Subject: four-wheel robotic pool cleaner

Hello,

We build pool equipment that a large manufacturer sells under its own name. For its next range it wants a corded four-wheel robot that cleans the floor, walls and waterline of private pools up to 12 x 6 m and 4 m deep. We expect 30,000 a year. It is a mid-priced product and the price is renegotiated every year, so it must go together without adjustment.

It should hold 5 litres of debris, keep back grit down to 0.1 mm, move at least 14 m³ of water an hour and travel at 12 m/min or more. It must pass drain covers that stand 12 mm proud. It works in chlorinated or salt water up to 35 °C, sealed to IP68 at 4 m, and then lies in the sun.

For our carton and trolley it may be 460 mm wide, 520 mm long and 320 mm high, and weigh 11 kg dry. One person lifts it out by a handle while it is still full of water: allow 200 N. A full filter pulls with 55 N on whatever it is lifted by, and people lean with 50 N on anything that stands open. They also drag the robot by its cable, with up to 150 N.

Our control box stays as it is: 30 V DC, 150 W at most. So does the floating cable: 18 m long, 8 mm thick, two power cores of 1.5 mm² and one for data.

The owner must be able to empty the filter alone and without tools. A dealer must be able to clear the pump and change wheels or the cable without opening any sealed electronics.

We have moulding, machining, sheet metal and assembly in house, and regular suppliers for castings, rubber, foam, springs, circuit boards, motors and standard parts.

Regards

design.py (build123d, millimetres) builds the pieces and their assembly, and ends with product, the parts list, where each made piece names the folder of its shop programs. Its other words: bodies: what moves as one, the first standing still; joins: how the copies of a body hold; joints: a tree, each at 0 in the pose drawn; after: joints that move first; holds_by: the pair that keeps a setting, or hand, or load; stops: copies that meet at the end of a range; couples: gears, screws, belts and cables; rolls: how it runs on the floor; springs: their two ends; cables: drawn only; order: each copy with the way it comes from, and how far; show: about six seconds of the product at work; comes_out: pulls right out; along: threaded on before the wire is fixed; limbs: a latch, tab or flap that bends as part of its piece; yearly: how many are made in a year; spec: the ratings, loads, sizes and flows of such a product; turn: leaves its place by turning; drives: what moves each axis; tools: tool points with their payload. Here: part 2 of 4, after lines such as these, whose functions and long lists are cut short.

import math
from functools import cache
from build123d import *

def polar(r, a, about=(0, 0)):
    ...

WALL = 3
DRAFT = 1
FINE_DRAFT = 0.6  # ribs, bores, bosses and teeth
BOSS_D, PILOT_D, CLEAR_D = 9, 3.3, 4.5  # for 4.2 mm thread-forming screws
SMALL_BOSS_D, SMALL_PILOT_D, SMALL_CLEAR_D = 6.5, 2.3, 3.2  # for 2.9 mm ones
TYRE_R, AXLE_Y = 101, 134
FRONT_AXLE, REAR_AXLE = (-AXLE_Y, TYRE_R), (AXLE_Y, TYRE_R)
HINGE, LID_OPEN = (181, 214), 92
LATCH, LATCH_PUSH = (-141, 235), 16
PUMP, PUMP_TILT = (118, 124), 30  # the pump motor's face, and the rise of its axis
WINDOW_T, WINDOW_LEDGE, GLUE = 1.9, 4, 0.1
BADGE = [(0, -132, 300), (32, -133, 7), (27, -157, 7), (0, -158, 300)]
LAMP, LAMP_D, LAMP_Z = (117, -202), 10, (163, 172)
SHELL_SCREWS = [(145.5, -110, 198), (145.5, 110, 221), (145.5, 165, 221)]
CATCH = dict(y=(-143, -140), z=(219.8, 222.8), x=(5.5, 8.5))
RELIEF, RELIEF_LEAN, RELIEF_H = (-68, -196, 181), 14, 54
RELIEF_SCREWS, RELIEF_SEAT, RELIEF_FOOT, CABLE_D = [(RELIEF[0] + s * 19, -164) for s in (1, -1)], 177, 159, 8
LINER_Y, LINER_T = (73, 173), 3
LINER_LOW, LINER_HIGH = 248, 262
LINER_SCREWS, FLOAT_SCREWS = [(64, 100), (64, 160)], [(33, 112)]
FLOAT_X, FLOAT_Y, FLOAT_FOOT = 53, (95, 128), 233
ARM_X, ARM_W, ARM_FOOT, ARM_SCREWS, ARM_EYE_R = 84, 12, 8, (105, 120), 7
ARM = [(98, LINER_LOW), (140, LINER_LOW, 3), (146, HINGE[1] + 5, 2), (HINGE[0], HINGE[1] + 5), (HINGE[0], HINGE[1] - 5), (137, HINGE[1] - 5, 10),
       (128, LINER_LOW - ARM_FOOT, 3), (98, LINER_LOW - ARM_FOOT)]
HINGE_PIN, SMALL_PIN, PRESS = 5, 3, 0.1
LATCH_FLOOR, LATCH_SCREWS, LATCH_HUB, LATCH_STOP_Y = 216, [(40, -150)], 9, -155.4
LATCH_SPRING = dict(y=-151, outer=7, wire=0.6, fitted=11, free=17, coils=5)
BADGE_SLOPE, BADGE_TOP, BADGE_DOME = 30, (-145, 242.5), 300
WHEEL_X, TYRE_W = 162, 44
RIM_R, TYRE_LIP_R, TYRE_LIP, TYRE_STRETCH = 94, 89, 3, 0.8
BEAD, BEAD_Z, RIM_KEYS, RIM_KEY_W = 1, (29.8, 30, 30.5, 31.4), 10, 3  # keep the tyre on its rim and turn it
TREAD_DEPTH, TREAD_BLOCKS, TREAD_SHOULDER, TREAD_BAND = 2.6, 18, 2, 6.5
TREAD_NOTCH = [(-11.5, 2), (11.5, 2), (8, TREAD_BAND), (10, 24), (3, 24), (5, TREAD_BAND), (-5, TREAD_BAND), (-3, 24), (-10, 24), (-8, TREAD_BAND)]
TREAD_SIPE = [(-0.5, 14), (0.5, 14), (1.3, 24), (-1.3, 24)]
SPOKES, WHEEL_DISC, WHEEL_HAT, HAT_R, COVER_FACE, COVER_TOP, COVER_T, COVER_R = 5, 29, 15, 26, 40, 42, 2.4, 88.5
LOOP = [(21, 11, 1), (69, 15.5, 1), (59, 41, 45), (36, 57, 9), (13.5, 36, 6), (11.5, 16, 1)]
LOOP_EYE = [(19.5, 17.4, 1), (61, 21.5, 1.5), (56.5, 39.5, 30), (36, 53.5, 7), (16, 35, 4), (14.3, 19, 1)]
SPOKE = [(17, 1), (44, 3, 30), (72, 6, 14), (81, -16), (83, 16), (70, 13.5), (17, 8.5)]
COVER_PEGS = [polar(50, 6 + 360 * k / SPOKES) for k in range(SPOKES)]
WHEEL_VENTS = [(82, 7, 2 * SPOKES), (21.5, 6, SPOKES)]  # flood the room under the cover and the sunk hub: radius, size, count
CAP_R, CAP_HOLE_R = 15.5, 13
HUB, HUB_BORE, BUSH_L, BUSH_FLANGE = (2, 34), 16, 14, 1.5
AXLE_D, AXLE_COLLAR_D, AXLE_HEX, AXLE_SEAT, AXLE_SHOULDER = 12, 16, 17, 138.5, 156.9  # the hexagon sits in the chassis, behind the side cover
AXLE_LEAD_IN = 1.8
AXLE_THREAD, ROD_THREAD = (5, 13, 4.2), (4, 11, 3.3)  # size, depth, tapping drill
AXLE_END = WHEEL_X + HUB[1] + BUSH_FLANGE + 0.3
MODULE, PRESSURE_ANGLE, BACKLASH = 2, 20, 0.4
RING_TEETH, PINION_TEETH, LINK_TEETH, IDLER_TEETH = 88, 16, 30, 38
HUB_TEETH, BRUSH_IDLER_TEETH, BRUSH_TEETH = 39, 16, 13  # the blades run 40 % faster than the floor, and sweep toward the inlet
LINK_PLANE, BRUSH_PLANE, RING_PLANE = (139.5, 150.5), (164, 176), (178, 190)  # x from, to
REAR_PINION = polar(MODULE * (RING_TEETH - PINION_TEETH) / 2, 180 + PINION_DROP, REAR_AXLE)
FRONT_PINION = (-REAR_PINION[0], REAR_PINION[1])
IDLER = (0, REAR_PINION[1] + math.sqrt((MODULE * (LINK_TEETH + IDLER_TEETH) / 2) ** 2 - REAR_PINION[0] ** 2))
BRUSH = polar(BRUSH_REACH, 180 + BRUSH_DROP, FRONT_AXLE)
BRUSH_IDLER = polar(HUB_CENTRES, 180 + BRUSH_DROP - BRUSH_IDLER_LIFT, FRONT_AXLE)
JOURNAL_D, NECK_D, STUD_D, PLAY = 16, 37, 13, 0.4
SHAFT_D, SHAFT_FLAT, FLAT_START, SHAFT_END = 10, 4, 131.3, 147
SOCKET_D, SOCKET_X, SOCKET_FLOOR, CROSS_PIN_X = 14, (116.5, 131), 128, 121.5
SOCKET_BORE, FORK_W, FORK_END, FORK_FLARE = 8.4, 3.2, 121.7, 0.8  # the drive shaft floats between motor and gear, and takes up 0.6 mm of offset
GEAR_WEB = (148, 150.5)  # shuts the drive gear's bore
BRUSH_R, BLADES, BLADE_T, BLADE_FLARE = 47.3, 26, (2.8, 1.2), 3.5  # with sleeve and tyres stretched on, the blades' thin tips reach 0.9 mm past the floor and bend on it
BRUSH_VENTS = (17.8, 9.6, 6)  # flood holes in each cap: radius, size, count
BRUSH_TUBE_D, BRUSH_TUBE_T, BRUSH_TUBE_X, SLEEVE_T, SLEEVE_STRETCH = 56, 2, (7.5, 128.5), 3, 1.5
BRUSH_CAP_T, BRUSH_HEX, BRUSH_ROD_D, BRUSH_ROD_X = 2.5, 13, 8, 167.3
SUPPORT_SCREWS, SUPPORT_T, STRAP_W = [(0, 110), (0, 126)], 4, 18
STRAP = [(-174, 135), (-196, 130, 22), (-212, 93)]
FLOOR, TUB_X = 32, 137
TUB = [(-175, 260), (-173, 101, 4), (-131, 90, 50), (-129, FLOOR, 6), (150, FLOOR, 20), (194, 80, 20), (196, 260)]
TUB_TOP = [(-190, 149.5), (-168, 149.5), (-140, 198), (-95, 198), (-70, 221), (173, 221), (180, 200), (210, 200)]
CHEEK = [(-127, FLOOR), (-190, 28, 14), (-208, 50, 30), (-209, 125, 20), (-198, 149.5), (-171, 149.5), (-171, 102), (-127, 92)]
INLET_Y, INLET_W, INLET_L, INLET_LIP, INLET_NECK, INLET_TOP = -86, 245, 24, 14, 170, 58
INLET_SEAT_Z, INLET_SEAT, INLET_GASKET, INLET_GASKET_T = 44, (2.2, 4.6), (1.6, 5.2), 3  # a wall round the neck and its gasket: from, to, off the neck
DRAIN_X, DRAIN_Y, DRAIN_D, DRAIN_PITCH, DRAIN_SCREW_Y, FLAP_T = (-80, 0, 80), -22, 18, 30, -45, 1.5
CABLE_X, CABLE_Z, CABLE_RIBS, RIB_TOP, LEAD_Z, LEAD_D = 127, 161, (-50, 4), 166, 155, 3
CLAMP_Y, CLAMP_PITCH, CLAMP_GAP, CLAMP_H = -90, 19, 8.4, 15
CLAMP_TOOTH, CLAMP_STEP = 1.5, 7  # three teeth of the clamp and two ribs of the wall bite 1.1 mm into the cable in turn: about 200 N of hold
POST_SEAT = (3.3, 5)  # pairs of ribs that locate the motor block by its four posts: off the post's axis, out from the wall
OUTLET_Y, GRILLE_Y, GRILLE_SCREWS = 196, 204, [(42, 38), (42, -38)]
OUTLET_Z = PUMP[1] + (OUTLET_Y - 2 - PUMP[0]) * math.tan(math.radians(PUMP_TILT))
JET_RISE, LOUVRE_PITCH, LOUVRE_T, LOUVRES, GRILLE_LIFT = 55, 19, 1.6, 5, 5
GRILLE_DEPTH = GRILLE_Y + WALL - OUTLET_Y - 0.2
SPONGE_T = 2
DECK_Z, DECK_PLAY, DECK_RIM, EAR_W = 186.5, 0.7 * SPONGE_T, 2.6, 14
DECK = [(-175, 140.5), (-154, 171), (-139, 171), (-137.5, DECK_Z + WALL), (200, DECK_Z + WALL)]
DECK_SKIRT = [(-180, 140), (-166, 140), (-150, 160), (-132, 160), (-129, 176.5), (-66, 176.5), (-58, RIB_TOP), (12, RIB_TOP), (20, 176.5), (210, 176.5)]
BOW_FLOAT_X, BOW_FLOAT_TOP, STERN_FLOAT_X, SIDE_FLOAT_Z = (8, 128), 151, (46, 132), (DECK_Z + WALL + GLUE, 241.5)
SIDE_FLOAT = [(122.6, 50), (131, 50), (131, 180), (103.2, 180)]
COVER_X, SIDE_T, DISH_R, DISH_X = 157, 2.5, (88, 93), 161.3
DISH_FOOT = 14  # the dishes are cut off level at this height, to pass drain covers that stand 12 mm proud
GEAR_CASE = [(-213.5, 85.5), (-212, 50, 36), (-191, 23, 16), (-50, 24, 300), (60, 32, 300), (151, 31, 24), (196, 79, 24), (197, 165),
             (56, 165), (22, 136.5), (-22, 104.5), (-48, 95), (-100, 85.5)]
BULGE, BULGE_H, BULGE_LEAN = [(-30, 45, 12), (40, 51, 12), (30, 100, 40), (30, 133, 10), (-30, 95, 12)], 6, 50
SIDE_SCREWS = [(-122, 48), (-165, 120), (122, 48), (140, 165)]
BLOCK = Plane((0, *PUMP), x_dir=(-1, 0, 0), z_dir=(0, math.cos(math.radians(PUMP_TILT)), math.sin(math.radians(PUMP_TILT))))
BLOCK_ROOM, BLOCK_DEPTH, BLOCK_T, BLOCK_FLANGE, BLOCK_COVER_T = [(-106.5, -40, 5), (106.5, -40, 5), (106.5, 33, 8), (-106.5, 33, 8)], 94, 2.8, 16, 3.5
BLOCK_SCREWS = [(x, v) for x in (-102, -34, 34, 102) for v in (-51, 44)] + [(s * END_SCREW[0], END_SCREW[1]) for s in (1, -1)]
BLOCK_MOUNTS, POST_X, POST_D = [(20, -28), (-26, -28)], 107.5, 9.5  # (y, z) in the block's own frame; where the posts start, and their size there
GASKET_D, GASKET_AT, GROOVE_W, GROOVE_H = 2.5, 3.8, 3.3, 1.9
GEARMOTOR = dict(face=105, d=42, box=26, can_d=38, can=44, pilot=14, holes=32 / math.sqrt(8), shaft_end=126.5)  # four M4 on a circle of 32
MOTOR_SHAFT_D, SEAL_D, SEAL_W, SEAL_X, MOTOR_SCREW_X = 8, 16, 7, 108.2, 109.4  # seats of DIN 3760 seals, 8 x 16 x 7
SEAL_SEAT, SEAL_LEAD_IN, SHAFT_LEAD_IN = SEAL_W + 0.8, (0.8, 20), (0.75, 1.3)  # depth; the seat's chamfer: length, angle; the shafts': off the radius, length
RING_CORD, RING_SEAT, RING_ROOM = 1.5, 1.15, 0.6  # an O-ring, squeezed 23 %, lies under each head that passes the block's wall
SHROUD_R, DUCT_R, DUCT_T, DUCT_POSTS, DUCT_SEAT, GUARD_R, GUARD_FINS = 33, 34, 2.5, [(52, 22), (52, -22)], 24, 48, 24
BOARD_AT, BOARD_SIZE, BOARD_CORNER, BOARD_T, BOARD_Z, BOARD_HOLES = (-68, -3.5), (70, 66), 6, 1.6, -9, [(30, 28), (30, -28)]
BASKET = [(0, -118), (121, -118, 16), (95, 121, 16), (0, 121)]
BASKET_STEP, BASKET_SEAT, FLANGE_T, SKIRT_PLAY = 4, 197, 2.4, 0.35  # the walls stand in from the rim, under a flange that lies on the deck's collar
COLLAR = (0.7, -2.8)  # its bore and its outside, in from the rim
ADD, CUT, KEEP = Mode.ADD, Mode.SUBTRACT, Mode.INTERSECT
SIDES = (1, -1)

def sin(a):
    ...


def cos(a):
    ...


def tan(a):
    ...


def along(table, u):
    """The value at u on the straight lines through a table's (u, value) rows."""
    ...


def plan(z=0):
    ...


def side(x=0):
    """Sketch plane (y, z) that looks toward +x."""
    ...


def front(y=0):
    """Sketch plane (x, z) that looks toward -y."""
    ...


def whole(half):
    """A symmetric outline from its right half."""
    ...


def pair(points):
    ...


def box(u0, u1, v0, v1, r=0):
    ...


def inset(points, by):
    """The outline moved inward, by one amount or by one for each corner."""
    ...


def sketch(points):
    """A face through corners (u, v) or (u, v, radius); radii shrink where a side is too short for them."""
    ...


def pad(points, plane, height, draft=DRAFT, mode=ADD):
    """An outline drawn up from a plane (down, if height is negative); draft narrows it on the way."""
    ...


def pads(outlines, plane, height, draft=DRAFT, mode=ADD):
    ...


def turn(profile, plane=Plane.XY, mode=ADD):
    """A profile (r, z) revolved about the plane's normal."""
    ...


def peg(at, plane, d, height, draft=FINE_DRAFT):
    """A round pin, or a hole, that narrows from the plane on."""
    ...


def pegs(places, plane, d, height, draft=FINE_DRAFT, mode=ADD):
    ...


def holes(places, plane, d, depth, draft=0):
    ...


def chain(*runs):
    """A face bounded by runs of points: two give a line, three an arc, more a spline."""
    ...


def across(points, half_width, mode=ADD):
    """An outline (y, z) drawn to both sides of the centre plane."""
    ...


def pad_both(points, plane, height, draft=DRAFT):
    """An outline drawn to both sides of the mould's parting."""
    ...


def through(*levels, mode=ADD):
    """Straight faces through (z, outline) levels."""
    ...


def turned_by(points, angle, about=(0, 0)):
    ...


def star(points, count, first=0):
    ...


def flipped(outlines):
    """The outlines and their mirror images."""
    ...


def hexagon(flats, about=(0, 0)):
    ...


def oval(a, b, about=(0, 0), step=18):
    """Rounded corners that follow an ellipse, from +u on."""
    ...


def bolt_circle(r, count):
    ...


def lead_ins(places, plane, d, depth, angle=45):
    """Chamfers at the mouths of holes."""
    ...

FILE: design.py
def float_outline(grow=0.0):
    return inset(box(-FLOAT_X, FLOAT_X, *FLOAT_Y, 4), -grow)


def make_float():
    """Closed-cell foam, high in the tail, which rights the robot as it sinks."""
    y0 = FLOAT_Y[0]
    with BuildPart() as block:
        pad(float_outline(), plan(LINER_HIGH), FLOAT_FOOT - LINER_HIGH, 2)
        across([(y0 - 1, FLOAT_FOOT + 8), (y0 + 8, FLOAT_FOOT - 1), (y0 - 1, FLOAT_FOOT - 1)], 60, CUT)
        holes(pair(FLOAT_SCREWS), plan(FLOAT_FOOT), 14, LINER_HIGH - FLOAT_FOOT, DRAFT)
    return block.part


def make_float_holder():
    t, y0 = 2.2, FLOAT_Y[0]
    foot = FLOAT_FOOT - t
    with BuildPart() as holder:
        pad(float_outline(t + 0.1), plan(LINER_HIGH), foot - LINER_HIGH, 2)
        pad(float_outline(0.1), plan(LINER_HIGH), FLOAT_FOOT - LINER_HIGH, 2, CUT)
        across([(y0 - 5, LINER_HIGH + 1), (y0 + 5, LINER_HIGH + 1), (y0 + 6, FLOAT_FOOT + 4), (y0 + 10, foot - 1), (y0 - 5, foot - 1)], 60, CUT)
        pegs(pair(FLOAT_SCREWS), plan(foot), 14, LINER_HIGH - foot, DRAFT)
        holes(pair(FLOAT_SCREWS), plan(foot), 9.6, LINER_HIGH - foot - LINER_T, DRAFT)
        holes(pair(FLOAT_SCREWS), plan(LINER_HIGH), CLEAR_D, -LINER_T)
    return holder.part


def make_hinge_arm():
    """A cranked arm of I section, about the plane x = 0."""
    (y, z), (fore, aft), flange = HINGE, ARM_SCREWS, 2.6
    top, bottom, half = LINER_LOW - flange, LINER_LOW - ARM_FOOT + flange, z - ARM[4][1] - flange
    pockets = [[(aft + 4, top, 1), (137.3, top, 1), (143, z + half, 3), (y - 8, z + half, 1), (y - 8, z - half, 1), (139, z - half, 7), (130.3, bottom, 3), (aft + 4, bottom, 1)],
               box(fore + 4, aft - 4, bottom, top, 1)]
    with BuildPart() as arm:
        pad_both(ARM, side(), ARM_W / 2, FINE_DRAFT)
        for s in SIDES:
            pegs([HINGE], side(), 2 * ARM_EYE_R - 1, s * ARM_W / 2)
            pads(pockets, side(s * ARM_W / 2), -s * (ARM_W - WALL) / 2, DRAFT, CUT)
        holes([HINGE], side(-ARM_W), HINGE_PIN + 0.25, 2 * ARM_W)
        holes([(0, v) for v in ARM_SCREWS], plan(LINER_LOW), CLEAR_D, -ARM_FOOT)
    return arm.part


def badge_underside(y):
    return BADGE_TOP[1] + (y - BADGE_TOP[0]) * tan(BADGE_SLOPE) - 4


def make_latch_button():
    """The badge on the lid: pushed down, it swings its hook out of the shell's loop."""
    hook_y, hook_z = CATCH["y"][1] + 0.5, CATCH["z"][0] - 0.4
    normal = Vector(0, -sin(BADGE_SLOPE), cos(BADGE_SLOPE))
    dome = lambda depth: Solid.make_sphere(BADGE_DOME - depth, Plane(Vector(0, *BADGE_TOP) - normal * BADGE_DOME, z_dir=(1, 0, 0), x_dir=-normal))
    keel = [(-165, badge_underside(-165)), (-125, badge_underside(-125)), (-125, 260), (-165, 260)]
    with BuildPart() as button:
        pad(whole(BADGE), plan(222), 35, 0)
        add(dome(0), mode=KEEP)
        add(pad(keel, side(), 35, FINE_DRAFT, Mode.PRIVATE) + pad(keel, side(), -35, FINE_DRAFT, Mode.PRIVATE), mode=KEEP)
        pad_both([(hook_y, 242.5), (hook_y + 3.5, 244.5), (hook_y + 3.5, hook_z - 4.5, 1), (hook_y + 0.6, hook_z - 4.5), (hook_y - 2.3, hook_z - 0.8), (hook_y - 2.3, hook_z), (hook_y, hook_z)],
                 side(), CATCH["x"][0] - 0.7, FINE_DRAFT)
        for s in SIDES:
            pegs([LATCH], side(), 7.5, s * LATCH_HUB)
        seat = LATCH_FLOOR + 2.5 + LATCH_SPRING["fitted"]
        pad_both(box(LATCH_SPRING["y"] - 3.8, hook_y + 1, seat, seat + 2), side(), 4, FINE_DRAFT)
        pegs([(0, LATCH_SPRING["y"])], plan(seat + 1), 4.4, -3.5, 8)
        for s in SIDES:
            holes([LATCH], side(s * LATCH_HUB), SMALL_PIN + 0.42, -s * LATCH_HUB, FINE_DRAFT)
    return button.part


def make_latch_frame():
    """Carries the button's pin and spring, and stops it both ways."""
    top, hook_y = LATCH_FLOOR + 2.5, CATCH["y"][1] + 0.5
    pushed = turned_by([(y, badge_underside(y)) for y in (-160, -150)], LATCH_PUSH, LATCH)
    cheek = [(-159, LATCH_FLOOR), (-135.5, LATCH_FLOOR), (-136.5, 239, 3), (-144, 239, 3), (-158, 222)]
    with BuildPart() as frame:
        pad(whole([(0, -160), (16, -160, 3), (45, -155, 4), (45, -145, 4), (0, -145)]), plan(LATCH_FLOOR), 2.5)
        for outline in flipped([box(LATCH_HUB + 0.3, LATCH_HUB + 3.2, -165, -130)]):
            add(pad(outline, plan(LATCH_FLOOR), 25, FINE_DRAFT, Mode.PRIVATE) & across(cheek, 20, Mode.PRIVATE))
        pads(flipped([box(LATCH_HUB + 2, 35.5, -147.6, -145.2)]), plan(top - 1), 6.5)
        pad(box(-LATCH_HUB - 1.5, LATCH_HUB + 1.5, hook_y - 3, hook_y), plan(225), 3, 0)
        pads(flipped([box(5, LATCH_HUB + 1.5, LATCH_STOP_Y, LATCH_STOP_Y + 2.2)]), plan(top - 1), along(pushed, LATCH_STOP_Y + 0.1) - top + 1.05, FINE_DRAFT)
        pegs([(0, LATCH_SPRING["y"])], plan(top), 4.4, 2.5, 8)
        holes(pair(LATCH_SCREWS), plan(LATCH_FLOOR), SMALL_CLEAR_D, 2.5)
        holes([LATCH], side(-15), SMALL_PIN - PRESS, 30)
    return frame.part


def make_latch_spring():
    with BuildPart() as spring:
        turn(box(LATCH_SPRING["outer"] / 2 - LATCH_SPRING["wire"], LATCH_SPRING["outer"] / 2, 0, LATCH_SPRING["fitted"]))
    return spring.part


# ---------------------------------------------------------------- chassis and side covers

def wall_x(z, depth=0.0):
    """The outer face of the chassis's side wall, or a face at a depth behind it."""
    return TUB_X - depth + (z - FLOOR) * tan(FINE_DRAFT)


def between_walls(x_at):
    return pad(whole([(0, 0), (x_at(0), 0), (x_at(270), 270), (0, 270)]), front(260), 520, 0, Mode.PRIVATE)


def bow_y(z, depth=0.0):
    """The outer face of the chassis's front wall, or a face at a depth behind it."""
    return along([(p[1], p[0]) for p in TUB[:2]], z) + depth


def stern_y(z, depth=0.0):
    """The same of its rear wall."""
    return along([(p[1], p[0]) for p in TUB[-2:]], z) - depth


def cheek_x(z):
    """The inner face of the walls beside the brushes, which the mould forms from below."""
    return wall_x(FLOOR, WALL) + 0.7 - (z - FLOOR) * tan(FINE_DRAFT)


@cache
def tub_body(depth=0.0):
    return across(inset(TUB, depth), 150, Mode.PRIVATE) & between_walls(lambda z: wall_x(z, depth))


def inlet_levels(grow):
    """The inlet from its lip to its neck, grown by a wall."""
    slot = lambda w, l: box(-w / 2 - grow, w / 2 + grow, INLET_Y - l / 2 - grow, INLET_Y + l / 2 + grow, 5 + grow)
    return [(FLOOR + grow, slot(INLET_W - 0.6, INLET_L - 0.6)), (FLOOR + 9 + grow, slot(INLET_NECK, INLET_L - 2)), (INLET_TOP, slot(INLET_NECK - 0.6, INLET_L - 2.6))]


def round_neck(grow):
    """An outline at a distance round the inlet's neck."""
    return inset(inlet_levels(2.6)[1][1], -grow)


def block_point(y, z):
    """A point of the motor block's own (y, z) on the robot's side view."""
    return tuple(BLOCK.from_local_coords((0, y, z)))[1:]


def outlet(grow=0.0):
    """The opening in the rear wall; nozzle and impeller pass through it along the pump's axis."""
    return Rot(0, 0, 90) * Face(Wire([Edge.make_ellipse(DUCT_R / cos(PUMP_TILT) + 1.4 + grow, DUCT_R + 0.3 + grow)]))


def grille_screws():
    return [(x, OUTLET_Z + z) for x, z in pair(GRILLE_SCREWS)]


def clamp_screws():
    return [(CLAMP_Y, CABLE_Z + s * CLAMP_PITCH / 2) for s in SIDES]


def make_chassis():
    inner, pinions = TUB_X - WALL - 2, [FRONT_PINION, REAR_PINION]
    with BuildPart() as chassis:
        add(tub_body())
        add((across(CHEEK, 150, Mode.PRIVATE) & between_walls(wall_x)) - between_walls(cheek_x))
        add(tub_body(WALL), mode=CUT)
        add(across([*TUB_TOP, (TUB_TOP[-1][0], 280), (TUB_TOP[0][0], 280)], 160, Mode.PRIVATE)
            - pad(whole([(0, 190), (55, 190), (52, 222, 6), (0, 222)]), front(210), 25, 0, Mode.PRIVATE), mode=CUT)
        pads(flipped([[(54.5, 205), (56, 193), (114, 193), (116, 205)]]), front(210), 25, 0, CUT)
        # inlet slot, with its lip close to the floor
        through(*inlet_levels(2.6))
        pad(inlet_levels(3)[0][1], plan(FLOOR + 1), INLET_LIP - FLOOR - 1)
        add(pad(round_neck(INLET_SEAT[1]), plan(INLET_SEAT_Z), FLOOR + 1 - INLET_SEAT_Z, -DRAFT, Mode.PRIVATE)
            - pad(round_neck(INLET_SEAT[0]), plan(INLET_SEAT_Z), FLOOR - INLET_SEAT_Z, DRAFT, Mode.PRIVATE))
        through((INLET_LIP, inset(inlet_levels(0)[0][1], -0.3)), *inlet_levels(0), mode=CUT)
        # drain holes, bosses of their flaps, cradles of the motor block
        flap_screws = [(x + s * DRAIN_PITCH / 2, DRAIN_SCREW_Y) for x in DRAIN_X for s in SIDES]
        pegs(flap_screws, plan(FLOOR + 1), SMALL_BOSS_D, 10)
        holes(flap_screws, plan(FLOOR), SMALL_PILOT_D, 9.5, FINE_DRAFT)
        holes([(x, DRAIN_Y) for x, _ in flap_screws], plan(FLOOR), DRAIN_D, WALL)
        bed = [block_point(BLOCK_ROOM[0][1] - BLOCK_T - 0.3 - z * tan(FINE_DRAFT), z) for z in (-88, -30)]
        for outline in flipped([box(59, 61.6, bed[0][0], bed[1][0])]):
            add(pad(outline, plan(FLOOR + 1), 45, FINE_DRAFT, Mode.PRIVATE) & across([*bed, (bed[1][0], FLOOR), (bed[0][0], FLOOR)], 70, Mode.PRIVATE))
        for y, z in (block_point(*p) for p in BLOCK_MOUNTS):
            x, (off, out) = wall_x(z, WALL), POST_SEAT
            posts = [peg((y, z), side(s * POST_X), POST_D + 0.06, s * (x + 1 - POST_X)) for s in SIDES]
            ribs = flipped([box(x - out, x + 0.5, y + s * off - 0.8, y + s * off + 0.8) for s in SIDES])
            add([(pad(outline, plan(z - 2), FLOOR + 3 - z, -0.52, Mode.PRIVATE) & tub_body(WALL - 0.4)) - posts for outline in ribs])
        # forked ribs that hold the cables beside the canister and carry the deck; screws of the cable clamp
        for y in CABLE_RIBS:
            add([pad(outline, plan(FLOOR + 1), RIB_TOP - FLOOR - 1, 0.52, Mode.PRIVATE) & tub_body(WALL / 2) for outline in flipped([box(CABLE_X - 12, TUB_X + 5, y - 2.2, y + 2.2)])])
            forks = [[(CABLE_X - 4.2, CABLE_Z - 4.2, 4), (CABLE_X + 4.2, CABLE_Z - 4.2, 4), (CABLE_X + 4.5, CABLE_Z + 10), (CABLE_X - 4.5, CABLE_Z + 10)]]
            pads(flipped(forks), front(y + 3), 6, 0, CUT)
        holes(clamp_screws(), side(-inner), CLEAR_D, -8)
        for y in (CLAMP_Y - CLAMP_STEP, CLAMP_Y + CLAMP_STEP):
            x = wall_x(RIB_TOP, WALL)
            add(pad(box(-x - 0.5, CLAMP_TOOTH - x, y - 0.7, y + 0.7), plan(RIB_TOP), FLOOR + 1 - RIB_TOP, -0.52, Mode.PRIVATE) & tub_body(WALL - 0.4))
        # lugs for the deck and the shell
        for x, y, top in SHELL_SCREWS:
            pads(flipped([[(wall_x(top, 1.5), y - 7), (x + 5, y - 6, 4), (x + 5, y + 6, 4), (wall_x(top, 1.5), y + 7)]]), plan(top), -WALL, 0)
            holes(pair([(x, y)]), plan(top), CLEAR_D, -WALL)
        # on each side: blind sockets of the axles, bearings of the gears and brushes, the idler's stud, bosses for the cover
        for s in SIDES:
            wall, reach = side(s * (TUB_X - 0.5)), lambda x: s * (x - TUB_X + 0.5)
            pads([hexagon(AXLE_HEX + 2 * WALL + 0.5, axle) for axle in (FRONT_AXLE, REAR_AXLE)], wall, reach(AXLE_SHOULDER - 0.4), FINE_DRAFT)
            pegs([*pinions, BRUSH], wall, JOURNAL_D + 6.5, reach(LINK_PLANE[1] - 1))
            pegs(pinions, wall, NECK_D + 1, reach(LINK_PLANE[0] - 0.3), 10)
            pegs([IDLER], wall, STUD_D + 8, reach(LINK_PLANE[0] - 0.3), 10)
            pegs([IDLER], wall, STUD_D, reach(COVER_X))
            pegs(SIDE_SCREWS, wall, BOSS_D + 0.4, reach(COVER_X))
            holes([IDLER], side(s * COVER_X), STUD_D - 5.5, s * (TUB_X + 1.5 - COVER_X), FINE_DRAFT)
            holes(SIDE_SCREWS, side(s * COVER_X), PILOT_D, s * (TUB_X + 2 - COVER_X), FINE_DRAFT)
            pads([hexagon(AXLE_HEX - 0.1, axle) for axle in (FRONT_AXLE, REAR_AXLE)], side(s * AXLE_SEAT), s * (COVER_X - AXLE_SEAT), -0.52, CUT)
            holes([*pinions, BRUSH], side(s * LINK_PLANE[1]), JOURNAL_D + PLAY + 0.4, s * (inner - LINK_PLANE[1]), FINE_DRAFT)
            holes([block_point(*p) for p in BLOCK_MOUNTS], side(s * inner), CLEAR_D, s * 8)
        # outlet with the bosses of its grille; screws of the brush support
        pegs(grille_screws(), front(OUTLET_Y - 2), BOSS_D, OUTLET_Y - 2 - GRILLE_Y)
        holes(grille_screws(), front(GRILLE_Y), PILOT_D, 15, FINE_DRAFT)
        extrude(front(GRILLE_Y).shift_origin((0, GRILLE_Y, OUTLET_Z)) * outlet(), 15, mode=CUT)
        holes(SUPPORT_SCREWS, front(TUB[0][0]), CLEAR_D, -2 * WALL)
    return chassis.part

def make_cable_clamp():
    """Draws the supply cable over two ribs of the side wall, which lies at z = 0"""
    posts, half = [(0, s * CLAMP_PITCH / 2) for s in SIDES], 2 * CLAMP_STEP + 1.5
    with BuildPart() as clamp:
        pegs(posts, plan(CLAMP_GAP), BOSS_D, -CLAMP_GAP)
        pegs(posts, plan(CLAMP_GAP), BOSS_D, CLAMP_H - CLAMP_GAP)
        pad(box(-4.3, 4.3, -CLAMP_PITCH / 2, CLAMP_PITCH / 2), plan(CLAMP_GAP), 3.6)
        pad(box(-half, half, -5.5, 5.5, 1), plan(CLAMP_GAP), 3.8)
        pads([box(k * CLAMP_STEP - 1.3, k * CLAMP_STEP + 1.3, -4.6, 4.6) for k in (-2, 0, 2)], plan(CLAMP_GAP), -CLAMP_TOOTH, 25)
        holes(posts, plan(), PILOT_D, CLAMP_H, FINE_DRAFT)
    return clamp.part


def deck_section(depth):
    return inset([*DECK, (DECK[-1][0], 100), (DECK[0][0], 100)], depth)


def deck_body(depth=0.0):
    """All that lies under the deck's top."""
    return across(deck_section(depth), 150, Mode.PRIVATE)


def deck_x(z, depth=0.0):
    return wall_x(z, WALL + DECK_PLAY + depth)


def make_deck():
    """Shuts the tub round the canister, whose flange lies on its collar; its six ears are clamped by the shell's screws"""
    duct = DUCT_R + DUCT_T + 0.6
    with BuildPart() as deck:
        add(deck_body() & tub_body(WALL + DECK_PLAY))
        across([*DECK_SKIRT, (DECK_SKIRT[-1][0], 90), (DECK_SKIRT[0][0], 90)], 160, CUT)
        add(deck_body(WALL) & between_walls(lambda z: deck_x(DECK_Z, DECK_RIM) + (DECK_Z - z) * tan(FINE_DRAFT)), mode=CUT)
        pad(inset(whole(BASKET), COLLAR[1]), plan(DECK_Z + 1), BASKET_SEAT - DECK_Z - 1)
        pad(inset(whole(BASKET), COLLAR[0]), plan(BASKET_SEAT), DECK_Z - BASKET_SEAT - 1, DRAFT, CUT)
        for x, y, top in SHELL_SCREWS:
            foot, tip = DECK_Z + 1, top + WALL
            ear = [(deck_x(foot, DECK_RIM), foot), (deck_x(foot), foot), (deck_x(top), top), (x + 5, top), (x + 5, tip), (deck_x(tip, DECK_RIM), tip)]
            sides = pad(box(-200, 200, y - EAR_W / 2, y + EAR_W / 2), plan(DECK_Z), 45, FINE_DRAFT, Mode.PRIVATE)
            add([pad(outline, front(y + EAR_W), 2 * EAR_W, 0, Mode.PRIVATE) & sides for outline in flipped([ear])])
            holes(pair([(x, y)]), plan(top), CLEAR_D, WALL)
        # notches for the flow guide and the two cables
        extrude(Pos(0, PUMP[0] + (DECK_Z - PUMP[1]) / tan(PUMP_TILT), DECK_Z) * Rot(0, 0, 90) * Face(Wire([Edge.make_ellipse(duct / sin(PUMP_TILT), duct)])), WALL, mode=CUT)
        for x, z, d in ((RELIEF[0], CABLE_Z, CABLE_D), (LAMP[0], LEAD_Z, LEAD_D)):
            r = d / 2 + 0.3
            pad([(x - r - 0.3, 135), (x + r + 0.3, 135), (x + r, z + r, r), (x - r, z + r, r)], front(-148), 30, 0, CUT)
    return deck.part


def stern_plane():
    """The inner face of the rear wall, about the pump's axis; it looks ahead."""
    y = stern_y(OUTLET_Z, WALL)
    z = PUMP[1] + (y - SPONGE_T / 2 - PUMP[0]) * tan(PUMP_TILT)
    return Plane((0, stern_y(z, WALL + 0.02), z), x_dir=(1, 0, 0), z_dir=(0, -1, stern_y(1) - stern_y(0)))


def deck_front_plane():
    """The top of the deck's front slope, where the supply cable passes it."""
    (y0, z0), (y1, z1) = DECK[:2]
    plane = Plane((RELIEF[0], along([(z0, y0), (z1, y1)], CABLE_Z), CABLE_Z), x_dir=(1, 0, 0), z_dir=(0, z0 - z1, y1 - y0))
    return plane.offset(0.02)


def duct_oval(grow):
    return oval(DUCT_R + grow, (DUCT_R + grow) / cos(PUMP_TILT))


def make_deck_seal():
    """A sponge strip round the inside of the tub, which the deck's edge squeezes; its ends meet the outlet's gasket"""
    with BuildPart() as seal:
        add((deck_body(0.1) - deck_body(WALL - 0.1)) & (tub_body(WALL + 0.02) - tub_body(WALL + SPONGE_T)))
        split(bisect_by=plan(DECK[0][1] - 10), keep=Keep.TOP)
        pad(duct_oval(5), stern_plane().offset(-1), 5, 0, CUT)
    return seal.part


def gasket_shapes(name):
    """Outline, openings and thickness of a piece that is cut from closed-cell sponge rubber"""
    if name == "inlet":
        return round_neck(INLET_GASKET[1]), [round_neck(INLET_GASKET[0])], INLET_GASKET_T
    if name == "outlet":
        return duct_oval(5), [duct_oval(0.3)], SPONGE_T
    if name == "cable":
        return box(-10, 10, -15, 11, 2), [box(-CABLE_D / 2, CABLE_D / 2, -6.3, 5, 3.8)], SPONGE_T
    r = DUCT_R + DUCT_T - 0.5
    a, centre = r / sin(PUMP_TILT), PUMP[0] + (DECK_Z + WALL - PUMP[1]) / tan(PUMP_TILT)
    end, lip = (r * cos(36), centre - a * sin(36)), oval(r, a, (0, centre))[15:18]
    return whole([*((x, y, bend) for x, y, bend in lip), end, (r + 6, end[1]), (r + 6, centre - a - 14, 30)]), [], SPONGE_T


def gasket(name):
    outline, openings, thickness = gasket_shapes(name)
    with BuildPart() as sponge:
        pad(outline, plan(), thickness, 0)
        for opening in openings:
            pad(opening, plan(), thickness, 0, CUT)
    return sponge.part


def make_inlet_gasket():
    return gasket("inlet")


def make_outlet_gasket():
    return gasket("outlet")


def make_duct_gasket():
    return gasket("duct")


def make_cable_gasket():
    return gasket("cable")


def bow_float_section():
    """Its bevel carries the deck's front slope, and keeps that edge in its seal against the suction"""
    slope, wall = [p[:2] for p in deck_section(WALL)[:2]], bow_y(DECK[0][1], WALL + GLUE)
    return [(bow_y(106, WALL + GLUE), 106), (-128, 97), (-128, BOW_FLOAT_TOP), (along([(z, y) for y, z in slope], BOW_FLOAT_TOP), BOW_FLOAT_TOP), (wall, along(slope, wall))]


def stern_float_section():
    """Its top carries the rear of the deck."""
    return [(168, 67), (stern_y(90, WALL + GLUE), 90), (stern_y(DECK_Z, WALL + GLUE), DECK_Z), (168, DECK_Z)]


def foam_block(section, plane, span):
    with BuildPart() as block:
        pad(section, plane(span[0]), span[1] - span[0], 0)
    return block.part


def make_bow_float():
    return foam_block(bow_float_section(), side, BOW_FLOAT_X)


def make_stern_float():
    return foam_block(stern_float_section(), side, STERN_FLOAT_X)


def make_side_float():
    return foam_block(SIDE_FLOAT, plan, SIDE_FLOAT_Z)


def make_side_cover(hand):
    """Closes the gear case; a dish behind each wheel."""
    face, axles, pinions = COVER_X + SIDE_T, [FRONT_AXLE, REAR_AXLE], [FRONT_PINION, REAR_PINION]
    (r0, r1), rise = DISH_R, DISH_X - COVER_X
    with BuildPart() as cover:
        pad(GEAR_CASE, side(COVER_X), TUB_X - 2 - COVER_X)
        pad(inset(GEAR_CASE, SIDE_T), side(COVER_X), TUB_X - 2 - COVER_X, -FINE_DRAFT, CUT)
        pad(box(-188, 185, 70, 180), side(COVER_X), -25, -DRAFT, CUT)
        add(between_walls(lambda z: wall_x(z) + 0.2), mode=CUT)
        pad(GEAR_CASE, side(COVER_X), SIDE_T, 0)
        for y, z in axles:
            turn([(0, 0), (r1, 0), (r1 - 0.1, rise), (r1 - 2, rise), (r0, SIDE_T), (0, SIDE_T)], side(COVER_X).shift_origin((COVER_X, y, z)))
        pad(box(-230, 230, 0, DISH_FOOT), side(COVER_X - 1), 7, -DRAFT, CUT)
        pad(BULGE, side(face), BULGE_H, BULGE_LEAN)
        pad(inset(BULGE, SIDE_T * tan(45 - BULGE_LEAN / 2)), side(COVER_X), BULGE_H, BULGE_LEAN, CUT)
        # notches in the lower rim, through which a driver reaches the shell's screws
        pads([[(TUB_X - 5, y - 5.5), (x + 5, y - 5), (x + 5, y + 5), (TUB_X - 5, y + 5.5)] for x, y, _ in SHELL_SCREWS], plan(), 70, 0, CUT)
        # inside: thrust rings of the gears
        pegs(pinions, side(COVER_X), NECK_D + 6, LINK_PLANE[1] + 0.3 - COVER_X)
        pegs([IDLER], side(COVER_X + BULGE_H + 1), STUD_D + 5.5, LINK_PLANE[1] + 0.3 - COVER_X - BULGE_H - 1)
        holes([IDLER], side(LINK_PLANE[1]), STUD_D + 0.3, COVER_X + BULGE_H - LINK_PLANE[1], FINE_DRAFT)
        # outside: collars round the axles, stud of the brush idler, thrust ring of the brush gear
        pegs(axles, side(face - 1), AXLE_COLLAR_D + 5.5, WHEEL_X - face + 1)
        pegs([BRUSH_IDLER], side(face - 1), STUD_D + 4, BRUSH_PLANE[0] - 0.3 - face + 1)
        pegs([BRUSH_IDLER], side(face), STUD_D - 2.5, BRUSH_PLANE[1] + 0.3 - face)
        pegs([BRUSH], side(face - 1), JOURNAL_D + 5.5, BRUSH_PLANE[0] - 0.3 - face + 1)
        holes([BRUSH_IDLER], side(COVER_X), STUD_D - 1, SIDE_T + 1, 10)
        holes([BRUSH_IDLER], side(BRUSH_PLANE[1] + 0.3), PILOT_D, -13.5, FINE_DRAFT)
        holes(axles, side(WHEEL_X), AXLE_COLLAR_D + 0.4, COVER_X - WHEEL_X, FINE_DRAFT)
        holes(pinions, side(LINK_PLANE[1]), NECK_D + PLAY + 0.1, 12, FINE_DRAFT)
        holes([BRUSH], side(BRUSH_PLANE[0]), JOURNAL_D + PLAY + 0.8, -8, FINE_DRAFT)
        holes(SIDE_SCREWS, side(COVER_X), CLEAR_D, SIDE_T)
        if hand < 0:
            mirror(about=Plane.YZ, mode=Mode.REPLACE)
    return cover.part


def make_left_side_cover():
    return make_side_cover(1)


def make_right_side_cover():
    return make_side_cover(-1)


def drain_flap_holes():
    return pair([(DRAIN_PITCH / 2, DRAIN_SCREW_Y - DRAIN_Y)])


def drain_flap_outline():
    return box(-DRAIN_PITCH - 2, DRAIN_PITCH + 2, DRAIN_SCREW_Y - DRAIN_Y - 7, DRAIN_D / 2 + 6, 4)


def make_drain_flap():
    """Suction holds it shut; out of the water it lets the hull run empty"""
    with BuildPart() as flap:
        pad(drain_flap_outline(), plan(), FLAP_T, 0)
        holes(drain_flap_holes(), plan(), SMALL_CLEAR_D, FLAP_T)
    return flap.part


def grille_ring(grow=0.0):
    """The grille's opening, which reaches higher than the outlet, since the jet rises in it."""
    return Pos(0, GRILLE_LIFT) * Rot(0, 0, 90) * Face(Wire([Edge.make_ellipse(DUCT_R / cos(PUMP_TILT) + 2 + GRILLE_LIFT + grow, DUCT_R + 1.5 + grow)]))


def louvres():
    """Their sections (y, z) in the grille's frame; none hides another along z."""
    d, rise, h, tip = GRILLE_DEPTH, GRILLE_DEPTH * tan(JET_RISE) / 2, LOUVRE_T / 2 / cos(JET_RISE), 1
    half = [(-rise + h, -d), (-rise - h + tip, -d), (-rise - h + tip, tip / tan(JET_RISE) - d)]
    section = half + [(-v, -d - z) for v, z in half]
    return [[(GRILLE_LIFT + (k - (LOUVRES - 1) / 2) * LOUVRE_PITCH + v, z) for v, z in section] for k in range(LOUVRES)]


def before_louvres():
    """All that lies ahead of a zigzag through the louvres' tips."""
    line = [(a[0], (a[1] + b[1]) / 2) for section in louvres() for a, b in (section[1:3], section[4:6])]
    return across([(-70, -30), (-70, line[0][1]), *line, (70, line[-1][1]), (70, -30)], 70, Mode.PRIVATE)


def make_outlet_grille():
    """Finger guard behind the impeller, whose louvres turn the jet upward; about its own z, which points aft"""
    ears, fore = pair(GRILLE_SCREWS), before_louvres()
    ring = lambda ahead, behind: loft([plan(-GRILLE_DEPTH) * grille_ring(ahead), grille_ring(behind)], ruled=True, mode=Mode.PRIVATE)
    with BuildPart() as grille:
        add(ring(2.5, 2.7))
        for x, y in ears:
            pad(turned_by(box(30, math.hypot(x, y) + 5.5, -5.5, 5.5, 5), math.degrees(math.atan2(y, x))), plan(), -WALL, 0)
        add(ring(0.2, 0) & fore, mode=CUT)
        add(ring(0.05, 0.25) - fore, mode=CUT)
        add([across(section, 60, Mode.PRIVATE) & ring(1.2, 1.2) for section in louvres()])
        holes(ears, plan(), CLEAR_D, -WALL)
    return grille.part


# ---------------------------------------------------------------- wheels and gears, each about its own z, which points outboard

def tooth_outline(count, thin, tip, root):
    """Involute teeth, the first on +x; thin comes off their thickness; tip and root are measured from the pitch circle."""
    pitch = MODULE * count / 2
    base = pitch * cos(PRESSURE_ANGLE)
    involute = lambda r: math.tan(a := math.acos(min(base / r, 1))) - a
    half = lambda r: math.degrees((math.pi * MODULE / 2 - thin) / (2 * pitch) + involute(pitch) - involute(r))
    flank = lambda k, way: [polar(r, 360 * k / count + way * half(r)) for r in (pitch - root, pitch, pitch + tip)]
    runs = []
    for k in range(count):
        rise, fall = flank(k, -1), flank(k, 1)[::-1]
        runs += [rise, [rise[-1], fall[0]], fall, [fall[-1], flank((k + 1) % count, -1)[0]]]
    return chain(*runs)


def teeth(count, z0, z1, mode=ADD, thin=BACKLASH / 2, tip=0.9 * MODULE, root=1.25 * MODULE, draft=FINE_DRAFT):
    """A toothed drum that narrows from z0 to z1, for draft."""
    less = abs(z1 - z0) * tan(draft)
    return loft([plan(z0) * tooth_outline(count, thin, tip, root), plan(z1) * tooth_outline(count, thin + 2 * less, tip - less, root + less)], ruled=True, mode=mode)


def bead_line(r):
    return list(zip((r, r + BEAD - 0.03, r + BEAD, r), BEAD_Z))


def rim_keys(r0, r1, width):
    return star(box(r0, r1, -width / 2, width / 2), RIM_KEYS, 180 / RIM_KEYS)


def make_wheel():
    """Keyed rim with inner teeth, disc, sunk hub, and the gear that drives a brush."""
    disc, hat, bore = WHEEL_DISC, WHEEL_HAT, HUB_BORE / 2
    hat_r, rim, ring = HAT_R, RIM_R - WALL, RING_PLANE[0] - WHEEL_X
    with BuildPart() as wheel:
        turn([(RIM_R - 0.32, 0.5, 0.8), *bead_line(RIM_R), (RIM_R - 0.15, TYRE_W - TYRE_LIP, 0.8), (rim + 0.15, TYRE_W - TYRE_LIP), (rim, disc + WALL, 1),
              (hat_r + 0.2, disc + WALL, 2), (hat_r, hat + WALL, 1), (bore + WALL + 0.2, hat + WALL, 1), (bore + WALL, HUB[1]), (bore + 0.17, HUB[1]), (bore, hat + WALL),
              (bore + 0.17, HUB[0]), (bore + WALL, HUB[0]), (bore + WALL + 0.2, hat), (hat_r + WALL - 0.2, hat), (hat_r + WALL, disc),
              (rim - 8, disc), (rim - 8, ring), (rim + 0.15, ring), (rim + 0.35, 0.5)])
        add(teeth(RING_TEETH, ring, disc, Mode.PRIVATE, -BACKLASH, 1.2 * MODULE, 0.7 * MODULE) - peg((0, 0), plan(), 100, TYRE_W, 0), mode=CUT)
        add(teeth(HUB_TEETH, disc, HUB[0], Mode.PRIVATE, -0.1, 0.97 * MODULE, 1.18 * MODULE) - peg((0, 0), plan(HUB[0]), MODULE * HUB_TEETH - 9.5, disc - HUB[0]))
        pads(rim_keys(RIM_R - 1.5, RIM_R + BEAD - 0.05, RIM_KEY_W), plan(BEAD_Z[1] + 0.3), 4 - BEAD_Z[1], FINE_DRAFT)
        holes(COVER_PEGS, plan(disc), 4.2, WALL)
        for (r, d, count), level in zip(WHEEL_VENTS, (disc, hat)):
            holes(bolt_circle(r, count), plan(level), d, WALL)
    return wheel.part


def make_wheel_cover():
    """Five swept spokes between five rimmed openings; welded to the wheel's disc."""
    foot, under, r = WHEEL_DISC + WALL, COVER_FACE - COVER_T, COVER_R
    with BuildPart() as cover:
        turn([(CAP_HOLE_R, under), (CAP_HOLE_R, COVER_FACE + 1), (CAP_R + 0.4, COVER_FACE + 1), (CAP_R + 0.6, COVER_TOP), (CAP_R + 2.2, COVER_TOP, 0.6), (CAP_R + 3.5, COVER_FACE),
              (r - 9, COVER_FACE, 2), (r - 6.5, COVER_TOP + 0.5, 1.5), (r - 4.4, COVER_TOP + 0.5, 0.6), (r - 3.5, COVER_TOP - 0.6), (r - 2.6, COVER_TOP + 0.5, 0.6), (r - 0.2, COVER_TOP + 0.5, 1),
              (r, foot), (r - 2.3, foot), (r - 2.5, COVER_FACE - 0.6), (r - 6.5, COVER_FACE - 0.6), (r - 8, under)])
        pads(star(SPOKE, SPOKES), plan(COVER_FACE - 0.5), 1.6, 25)
        pads(star(LOOP, SPOKES), plan(COVER_FACE - 0.5), COVER_TOP - COVER_FACE + 0.5, 5)
        pads(star(inset(LOOP_EYE, -1.9), SPOKES), plan(under + 0.5), foot - under - 0.5)
        pads(star(LOOP_EYE, SPOKES), plan(COVER_TOP + 0.1), foot - COVER_TOP - 0.2, DRAFT, CUT)
        pegs(COVER_PEGS, plan(under + 0.5), 4.1, WHEEL_DISC + 0.5 - under - 0.5)
    return cover.part


def make_hub_cap():
    seat, under, r = COVER_FACE + 1, COVER_FACE - COVER_T - 0.05, CAP_HOLE_R - 0.1
    with BuildPart() as cap:
        turn([(0, seat + 0.2), (r - 1.6, seat + 0.2), (r - 1.5, under - 2.2), (r - 0.3, under - 2.2), (r + 0.5, under - 0.5), (r + 0.5, under), (r, under), (r, seat),
              (CAP_R, seat), (CAP_R - 0.2, seat + 2.8, 1.2), (CAP_R - 3, seat + 2.8, 1), (CAP_R - 4, seat + 2.1, 1), (0, seat + 2.6)])
    return cap.part


def make_tyre():
    """Two rows of blocks beside a centre groove; the slots between them widen toward the shoulders; z = 0 is its middle."""
    half, base, shoulder, bore = TYRE_W / 2, TYRE_R - TREAD_DEPTH, TYRE_R - TREAD_SHOULDER, RIM_R - TYRE_STRETCH
    crown = [(base, 3.2), (TYRE_R, 3.5), (TYRE_R, TREAD_BAND), (TYRE_R - 0.3, 13, 40), (shoulder, half, 2.5)]
    with BuildPart() as tyre:
        turn([(bore + 0.45, -half, 0.6), *((r, -z, *rest) for r, z, *rest in crown[::-1]), *crown,
              (TYRE_LIP_R + 3, half + 0.4, 6), (TYRE_LIP_R, half - 0.6, 0.6), (TYRE_LIP_R, half - TYRE_LIP), (bore, half - TYRE_LIP),
              *((r, z - half) for r, z in bead_line(bore)[::-1])])
        pads(rim_keys(bore - 1, bore + BEAD + 0.2, RIM_KEY_W + 0.6), plan(-half), BEAD_Z[1] + 0.3, FINE_DRAFT, CUT)
        carcass = turn([(0, -half - 3), (base - 0.2, -half - 3), (base + 0.2, 0), (base - 0.2, half + 3), (0, half + 3)], mode=Mode.PRIVATE)
        grooves = []
        for way, outline, shift in ((1, TREAD_NOTCH, 0), (1, TREAD_SIPE, 0.5), (-1, TREAD_NOTCH, 0.1), (-1, TREAD_SIPE, 0.6)):
            groove = pad([(u, way * v) for u, v in outline], side(RIM_R), 10, 0, Mode.PRIVATE) - carcass
            grooves += [groove.rotate(Axis.Z, 360 * (k + shift + 0.38) / TREAD_BLOCKS) for k in range(TREAD_BLOCKS)]
        add(grooves, mode=CUT)
    return tyre.part


def make_wheel_bush():
    """Flanged; z = 0 is the face that bears on the hub"""
    bore, r = AXLE_D / 2 + 0.1, HUB_BORE / 2 + 0.2
    with BuildPart() as bush:
        turn([(bore + 0.15, -BUSH_L), (r - 0.6, -BUSH_L), (r - 0.15, -BUSH_L + 0.8), (r, 0), (r + 2.3, 0), (r + 2.3, BUSH_FLANGE), (bore + 0.4, BUSH_FLANGE), (bore, BUSH_FLANGE - 0.4)])
    return bush.part


def tapped_hole(d, depth, drill):
    """The (r, z) line of a blind tapped hole at z = 0 that runs to -z: thread, drilled end and point."""
    return [(d / 2 + 0.3, 0), (d / 2, -0.3), (d / 2, -depth), (drill / 2, -depth), (drill / 2, -depth - 3), (0, -depth - 3 - drill / 2 / tan(59))]


def stub_axle_line():
    """Its turned outside (r, z) from the inner end, which lies at z = 0 on the floor of its socket."""
    shoulder, collar, end = (x - AXLE_SEAT for x in (AXLE_SHOULDER, WHEEL_X + HUB[0] - BUSH_FLANGE - 0.3, AXLE_END))
    a, b, c = AXLE_HEX / 2 / cos(30) + 0.1, AXLE_COLLAR_D / 2, AXLE_D / 2
    return [(a - AXLE_LEAD_IN, 0), (a, AXLE_LEAD_IN), (a, shoulder), (b, shoulder), (b, collar - 0.5), (b - 0.5, collar), (c, collar), (c, end - 0.5), (c - 0.5, end)]


def make_stub_axle():
    """From hexagon bar: the chassis keeps it from turning, and the side cover from coming out"""
    line = stub_axle_line()
    with BuildPart() as axle:
        turn([(0, 0), *line, *((r, line[-1][1] + z) for r, z in tapped_hole(*AXLE_THREAD))])
        pad(hexagon(AXLE_HEX), plan(), line[-1][1], 0, KEEP)
    return axle.part


def flatted(d, flat):
    """A round section with a flat toward +x."""
    y = math.sqrt(d * d / 4 - flat * flat)
    return chain([(flat, y), (-d / 2, 0), (flat, -y)], [(flat, -y), (flat, y)])


def make_drive_gear():
    """Link gear, neck and pinion in one, with a blind bore, so that no water passes the front pair; z is the distance from the robot's centre plane"""
    start, (link0, link1), (pin0, pin1) = SOCKET_X[1] + 0.5, LINK_PLANE, RING_PLANE
    j, n, rim, cup = JOURNAL_D / 2, NECK_D / 2, MODULE * LINK_TEETH / 2 - 5, MODULE * PINION_TEETH / 2 - 5
    neck_end = pin0 - 1.2
    with BuildPart() as gear:
        teeth(LINK_TEETH, link1, link0)
        teeth(PINION_TEETH, neck_end, pin1)
        turn([(0, link1), (n, link1), (n - 0.3, neck_end), (0, neck_end)])
        turn([(0, start), (j - 0.5, start), (j, start + 0.5), (j + 0.1, link0), (0, link0)])
        turn([(j + 0.1, link0), (j + 0.5, neck_end - WALL, 1), (n - WALL - 0.4, neck_end - WALL, 1), (n - WALL, link0)], mode=CUT)
        turn([(n - 0.2, link0), (n, link1 - WALL, 1), (rim - 0.2, link1 - WALL, 1), (rim, link0)], mode=CUT)
        turn([(0, GEAR_WEB[1]), (SHAFT_D / 2 + 0.2, GEAR_WEB[1]), (SHAFT_D / 2 + 0.55, neck_end), (cup - 0.2, neck_end, 1), (cup, pin1), (0, pin1)], mode=CUT)
        loft([plan(start) * flatted(SHAFT_D + 0.5, SHAFT_FLAT + 0.25), plan(GEAR_WEB[0]) * flatted(SHAFT_D + 0.2, SHAFT_FLAT + 0.1)], ruled=True, mode=CUT)
    return gear.part


def idler_gear(count, width, bore):
    rim, hub = MODULE * count / 2 - 5, bore / 2 + 2.6
    with BuildPart() as gear:
        teeth(count, 0, width)
        turn([(hub + 0.1, WALL, 0.8), (rim - 0.1, WALL, 0.8), (rim, width), (hub, width)], mode=CUT)
        holes([(0, 0)], plan(), bore + 0.1, width, FINE_DRAFT)
    return gear.part


def make_idler():
    return idler_gear(IDLER_TEETH, LINK_PLANE[1] - LINK_PLANE[0], STUD_D + PLAY - 0.1)


def make_brush_idler():
    return idler_gear(BRUSH_IDLER_TEETH, BRUSH_PLANE[1] - BRUSH_PLANE[0], STUD_D - 2.5 + PLAY - 0.1)


def drive_shaft_line():
    (x0, x1), a, b = SOCKET_X, SOCKET_D / 2, SHAFT_D / 2
    return [(a - 0.5, x0), (a, x0 + 0.5), (a, x1 - 0.5), (a - 0.5, x1), (b, x1), (b, SHAFT_END - 0.5), (b - 0.5, SHAFT_END)]


def make_drive_shaft():
    """Its fork slides over the gearmotor's cross pin; its flat turns the drive gear; z is the distance from the centre plane"""
    r, floor, mouth, half = SOCKET_BORE / 2, SOCKET_FLOOR, SOCKET_X[0], FORK_W / 2
    with BuildPart() as shaft:
        turn([(0, floor + r / tan(59)), (r, floor), (r, mouth + 0.3), (r + 0.3, mouth), *drive_shaft_line(), (0, SHAFT_END)])
        pad(box(SHAFT_FLAT, SHAFT_D, -SHAFT_D, SHAFT_D), plan(FLAT_START), SHAFT_END - SOCKET_X[1], 0, CUT)
        across(whole([(half + FORK_FLARE + 1, mouth - 1), (half, mouth + FORK_FLARE), (half, FORK_END)]), SOCKET_D, CUT)
        holes([(0, FORK_END)], side(-SOCKET_D), FORK_W, 2 * SOCKET_D)
    return shaft.part


# ---------------------------------------------------------------- brushes

def make_brush_tube():
    with BuildPart() as tube:
        turn(box(BRUSH_TUBE_D / 2 - BRUSH_TUBE_T, BRUSH_TUBE_D / 2, *BRUSH_TUBE_X))
    return tube.part


def make_brush_sleeve():
    """Straight blades, longer at the tip than at the root."""
    (x0, x1), root, (a, b) = BRUSH_TUBE_X, BRUSH_TUBE_D / 2 + SLEEVE_T, BLADE_T
    blade = [(root, -a / 2), (BRUSH_R, -b / 2, 0.4), (BRUSH_R, b / 2, 0.4), (root, a / 2)]
    bore = BRUSH_TUBE_D / 2 - SLEEVE_STRETCH
    with BuildPart() as sleeve:
        pad([p for outline in star(blade, BLADES) for p in outline], plan(x0 - 5), x1 - x0 + 10, 0)
        turn([(bore, x0), (root + 1, x0), (BRUSH_R + 1, x0 - BLADE_FLARE), (BRUSH_R + 1, x1 + BLADE_FLARE), (root + 1, x1), (bore, x1)], mode=KEEP)
    return sleeve.part


def make_brush_cap():
    """Carries each end of a roller, and lets it flood and drain; z = 0 lies on the tube's end and points into it."""
    bore, r, t = BRUSH_TUBE_D / 2 - BRUSH_TUBE_T - 0.03, BRUSH_TUBE_D / 2 + SLEEVE_T - 1, BRUSH_CAP_T
    with BuildPart() as cap:
        turn([(0, -t - 2.3), (9.8, -t - 2.3), (10, -t), (r, -t), (r, 0), (bore, 0), (bore - 0.12, 11), (bore - 0.8, 12), (bore - 2.3, 12), (bore - 2.5, 0, 0.8), (10, 0, 0.8), (9.8, 9), (0, 9)])
        pads(star(box(r - 1, r + 3, -1.9, 1.9, 0.6), BLADES, 180 / BLADES), plan(-t), t, 0)
        pad(hexagon(BRUSH_HEX + 0.35), plan(-t - 2.3), t + 2.3 + 6.5, FINE_DRAFT, CUT)
        holes([(0, 0)], plan(5), BRUSH_ROD_D + 0.3, 5)
        for level, way in ((6.5, 1), (9, -1)):
            lead_ins([(0, 0)], plan(level), BRUSH_ROD_D + 0.3, way * 0.8)
        holes(bolt_circle(BRUSH_VENTS[0], BRUSH_VENTS[2]), plan(-t), BRUSH_VENTS[1], t)
    return cap.part


def make_brush_gear():
    """Gear, journal and hexagon in one; z is the distance from the centre plane"""
    x0, x1 = BRUSH_PLANE
    start, step = BRUSH_TUBE_X[1] - 6.2, BRUSH_TUBE_X[1] + BRUSH_CAP_T + 2.3
    with BuildPart() as gear:
        teeth(BRUSH_TEETH, x0, x1, draft=DRAFT)
        pegs([(0, 0)], plan(x0), JOURNAL_D + 0.65, step - x0)
        pad(hexagon(BRUSH_HEX + 0.2), plan(step), start - step, FINE_DRAFT)
        bore, waist = BRUSH_ROD_D / 2 + 0.12, (start + BRUSH_ROD_X) / 2
        turn([(0, start), (bore + 0.24, start), (bore, waist), (bore + 0.24, BRUSH_ROD_X - 0.3), (7.3, BRUSH_ROD_X - 0.3), (7.5, x1), (0, x1)], mode=CUT)
    return gear.part


def brush_rod_line():
    r = BRUSH_ROD_D / 2
    return [(r - 0.5, -BRUSH_ROD_X), (r, 0.5 - BRUSH_ROD_X), (r, BRUSH_ROD_X - 0.5), (r - 0.5, BRUSH_ROD_X)]


def make_brush_rod():
    hole = [(r, BRUSH_ROD_X + z) for r, z in tapped_hole(*ROD_THREAD)]
    with BuildPart() as rod:
        turn([*((r, -z) for r, z in hole[::-1]), *brush_rod_line(), *hole])
    return rod.part


def make_brush_support():
    """A fin under a curved strap; it holds the rod between the two rollers."""
    (y, z), (root, bend, tip) = BRUSH, STRAP
    fin = [root, bend, tip, (y - 17, z + 14, 60), (y - 12, z - 12, 11), (y + 12, z - 12, 11), (root[0], 100)]
    strap = [root, bend, tip, (tip[0] + 2.4, tip[1] + 0.8), (bend[0] + 1.9, bend[1] - 2.2, bend[2] - 2.5), (root[0], root[1] - 2.5)]
    with BuildPart() as support:
        pad_both(inset(fin, 0.4), side(), SUPPORT_T / 2)
        pad_both(strap, side(), STRAP_W / 2)
        pegs(SUPPORT_SCREWS, front(root[0] + 1), BOSS_D - 0.6, 15)
        across([(bow_y(v), v) for v in (90, 140)] + [(bow_y(v, 5), v) for v in (140, 90)], STRAP_W, CUT)
        holes(SUPPORT_SCREWS, front(root[0] + 1), PILOT_D, 12, FINE_DRAFT)
        holes([BRUSH], side(-SUPPORT_T), BRUSH_ROD_D + 0.2, 2 * SUPPORT_T)
        for s in SIDES:
            lead_ins([BRUSH], side(s * SUPPORT_T / 2), BRUSH_ROD_D + 0.2, -s * 0.7)
    return support.part


# ---------------------------------------------------------------- motor block, in its own frame

def gearmotor_axis():
    return tuple(BLOCK.to_local_coords(Vector(0, *REAR_PINION)))[1:]


def square(half, about=(0, 0)):
    return [(about[0] + s * half, about[1] + t * half) for s in SIDES for t in SIDES]


def ring_seats(places, plane, bore, way=-1):
    """Seats for O-rings round holes in a face."""
    return holes(places, plane, bore + 2 * RING_CORD + RING_ROOM, way * RING_SEAT)


def seal_seat(at, plane, way):
    """A shaft seal's bore with its lead-in, from its floor outward."""
    holes([at], plane, SEAL_D, way * SEAL_SEAT)
    lead_ins([at], plane.offset(way * SEAL_SEAT), SEAL_D, -way * SEAL_LEAD_IN[0], SEAL_LEAD_IN[1])

def make_motor_housing():
    axis, inner = gearmotor_axis(), GEARMOTOR["face"]
    screws = square(GEARMOTOR["holes"], axis)
    with BuildPart() as housing:
        pad(inset(BLOCK_ROOM, -BLOCK_T), plan(), -BLOCK_DEPTH - BLOCK_T, FINE_DRAFT)
        pad(inset(BLOCK_ROOM, -BLOCK_FLANGE), plan(), -4.2)
        pegs(BLOCK_SCREWS, plan(-2), BOSS_D - 0.5, -13)
        pad(BLOCK_ROOM, plan(), -BLOCK_DEPTH, FINE_DRAFT, CUT)
        extrude(sketch(inset(BLOCK_ROOM, -GASKET_AT - GROOVE_W / 2)) - sketch(inset(BLOCK_ROOM, -GASKET_AT + GROOVE_W / 2)), GROOVE_H, dir=(0, 0, -1), mode=CUT)
        holes(BLOCK_SCREWS, plan(), PILOT_D, -13.5, FINE_DRAFT)
        for s in SIDES:
            # rails that seat a gearmotor square, pads under its screws, the seal's seat, and posts to the chassis
            for y in {y for y, _ in screws}:
                pad(box(s * inner, s * (inner + 2), y - 4, y + 4), plan(-BLOCK_DEPTH - 1), BLOCK_DEPTH + 1 + axis[1] + GEARMOTOR["holes"] + 5, 0)
            wall, out = side(s * POST_X), lambda x: s * (x - POST_X)
            pegs(screws, wall, 11.5, out(MOTOR_SCREW_X))
            pegs([axis], wall, SEAL_D + 5.8, out(SEAL_X + SEAL_SEAT))
            for y, z in BLOCK_MOUNTS:
                end = wall_x(block_point(y, z)[1], WALL) - 0.1
                pegs([(y, z)], wall, POST_D, out(end))
                holes([(y, z)], side(s * end), PILOT_D, s * (POST_X + 3.5 - end), FINE_DRAFT)
            seal_seat(axis, side(s * SEAL_X), s)
            ring_seats(screws, side(s * MOTOR_SCREW_X), 4, -s)
            holes([axis], side(s * (inner - 1)), GEARMOTOR["pilot"] + 0.1, s * 6)
            holes(screws, side(s * (inner - 1)), CLEAR_D, s * 6)
    return housing.part


def board_screws():
    return [(BOARD_AT[0] + x, BOARD_AT[1] + y) for x, y in pair(BOARD_HOLES)]
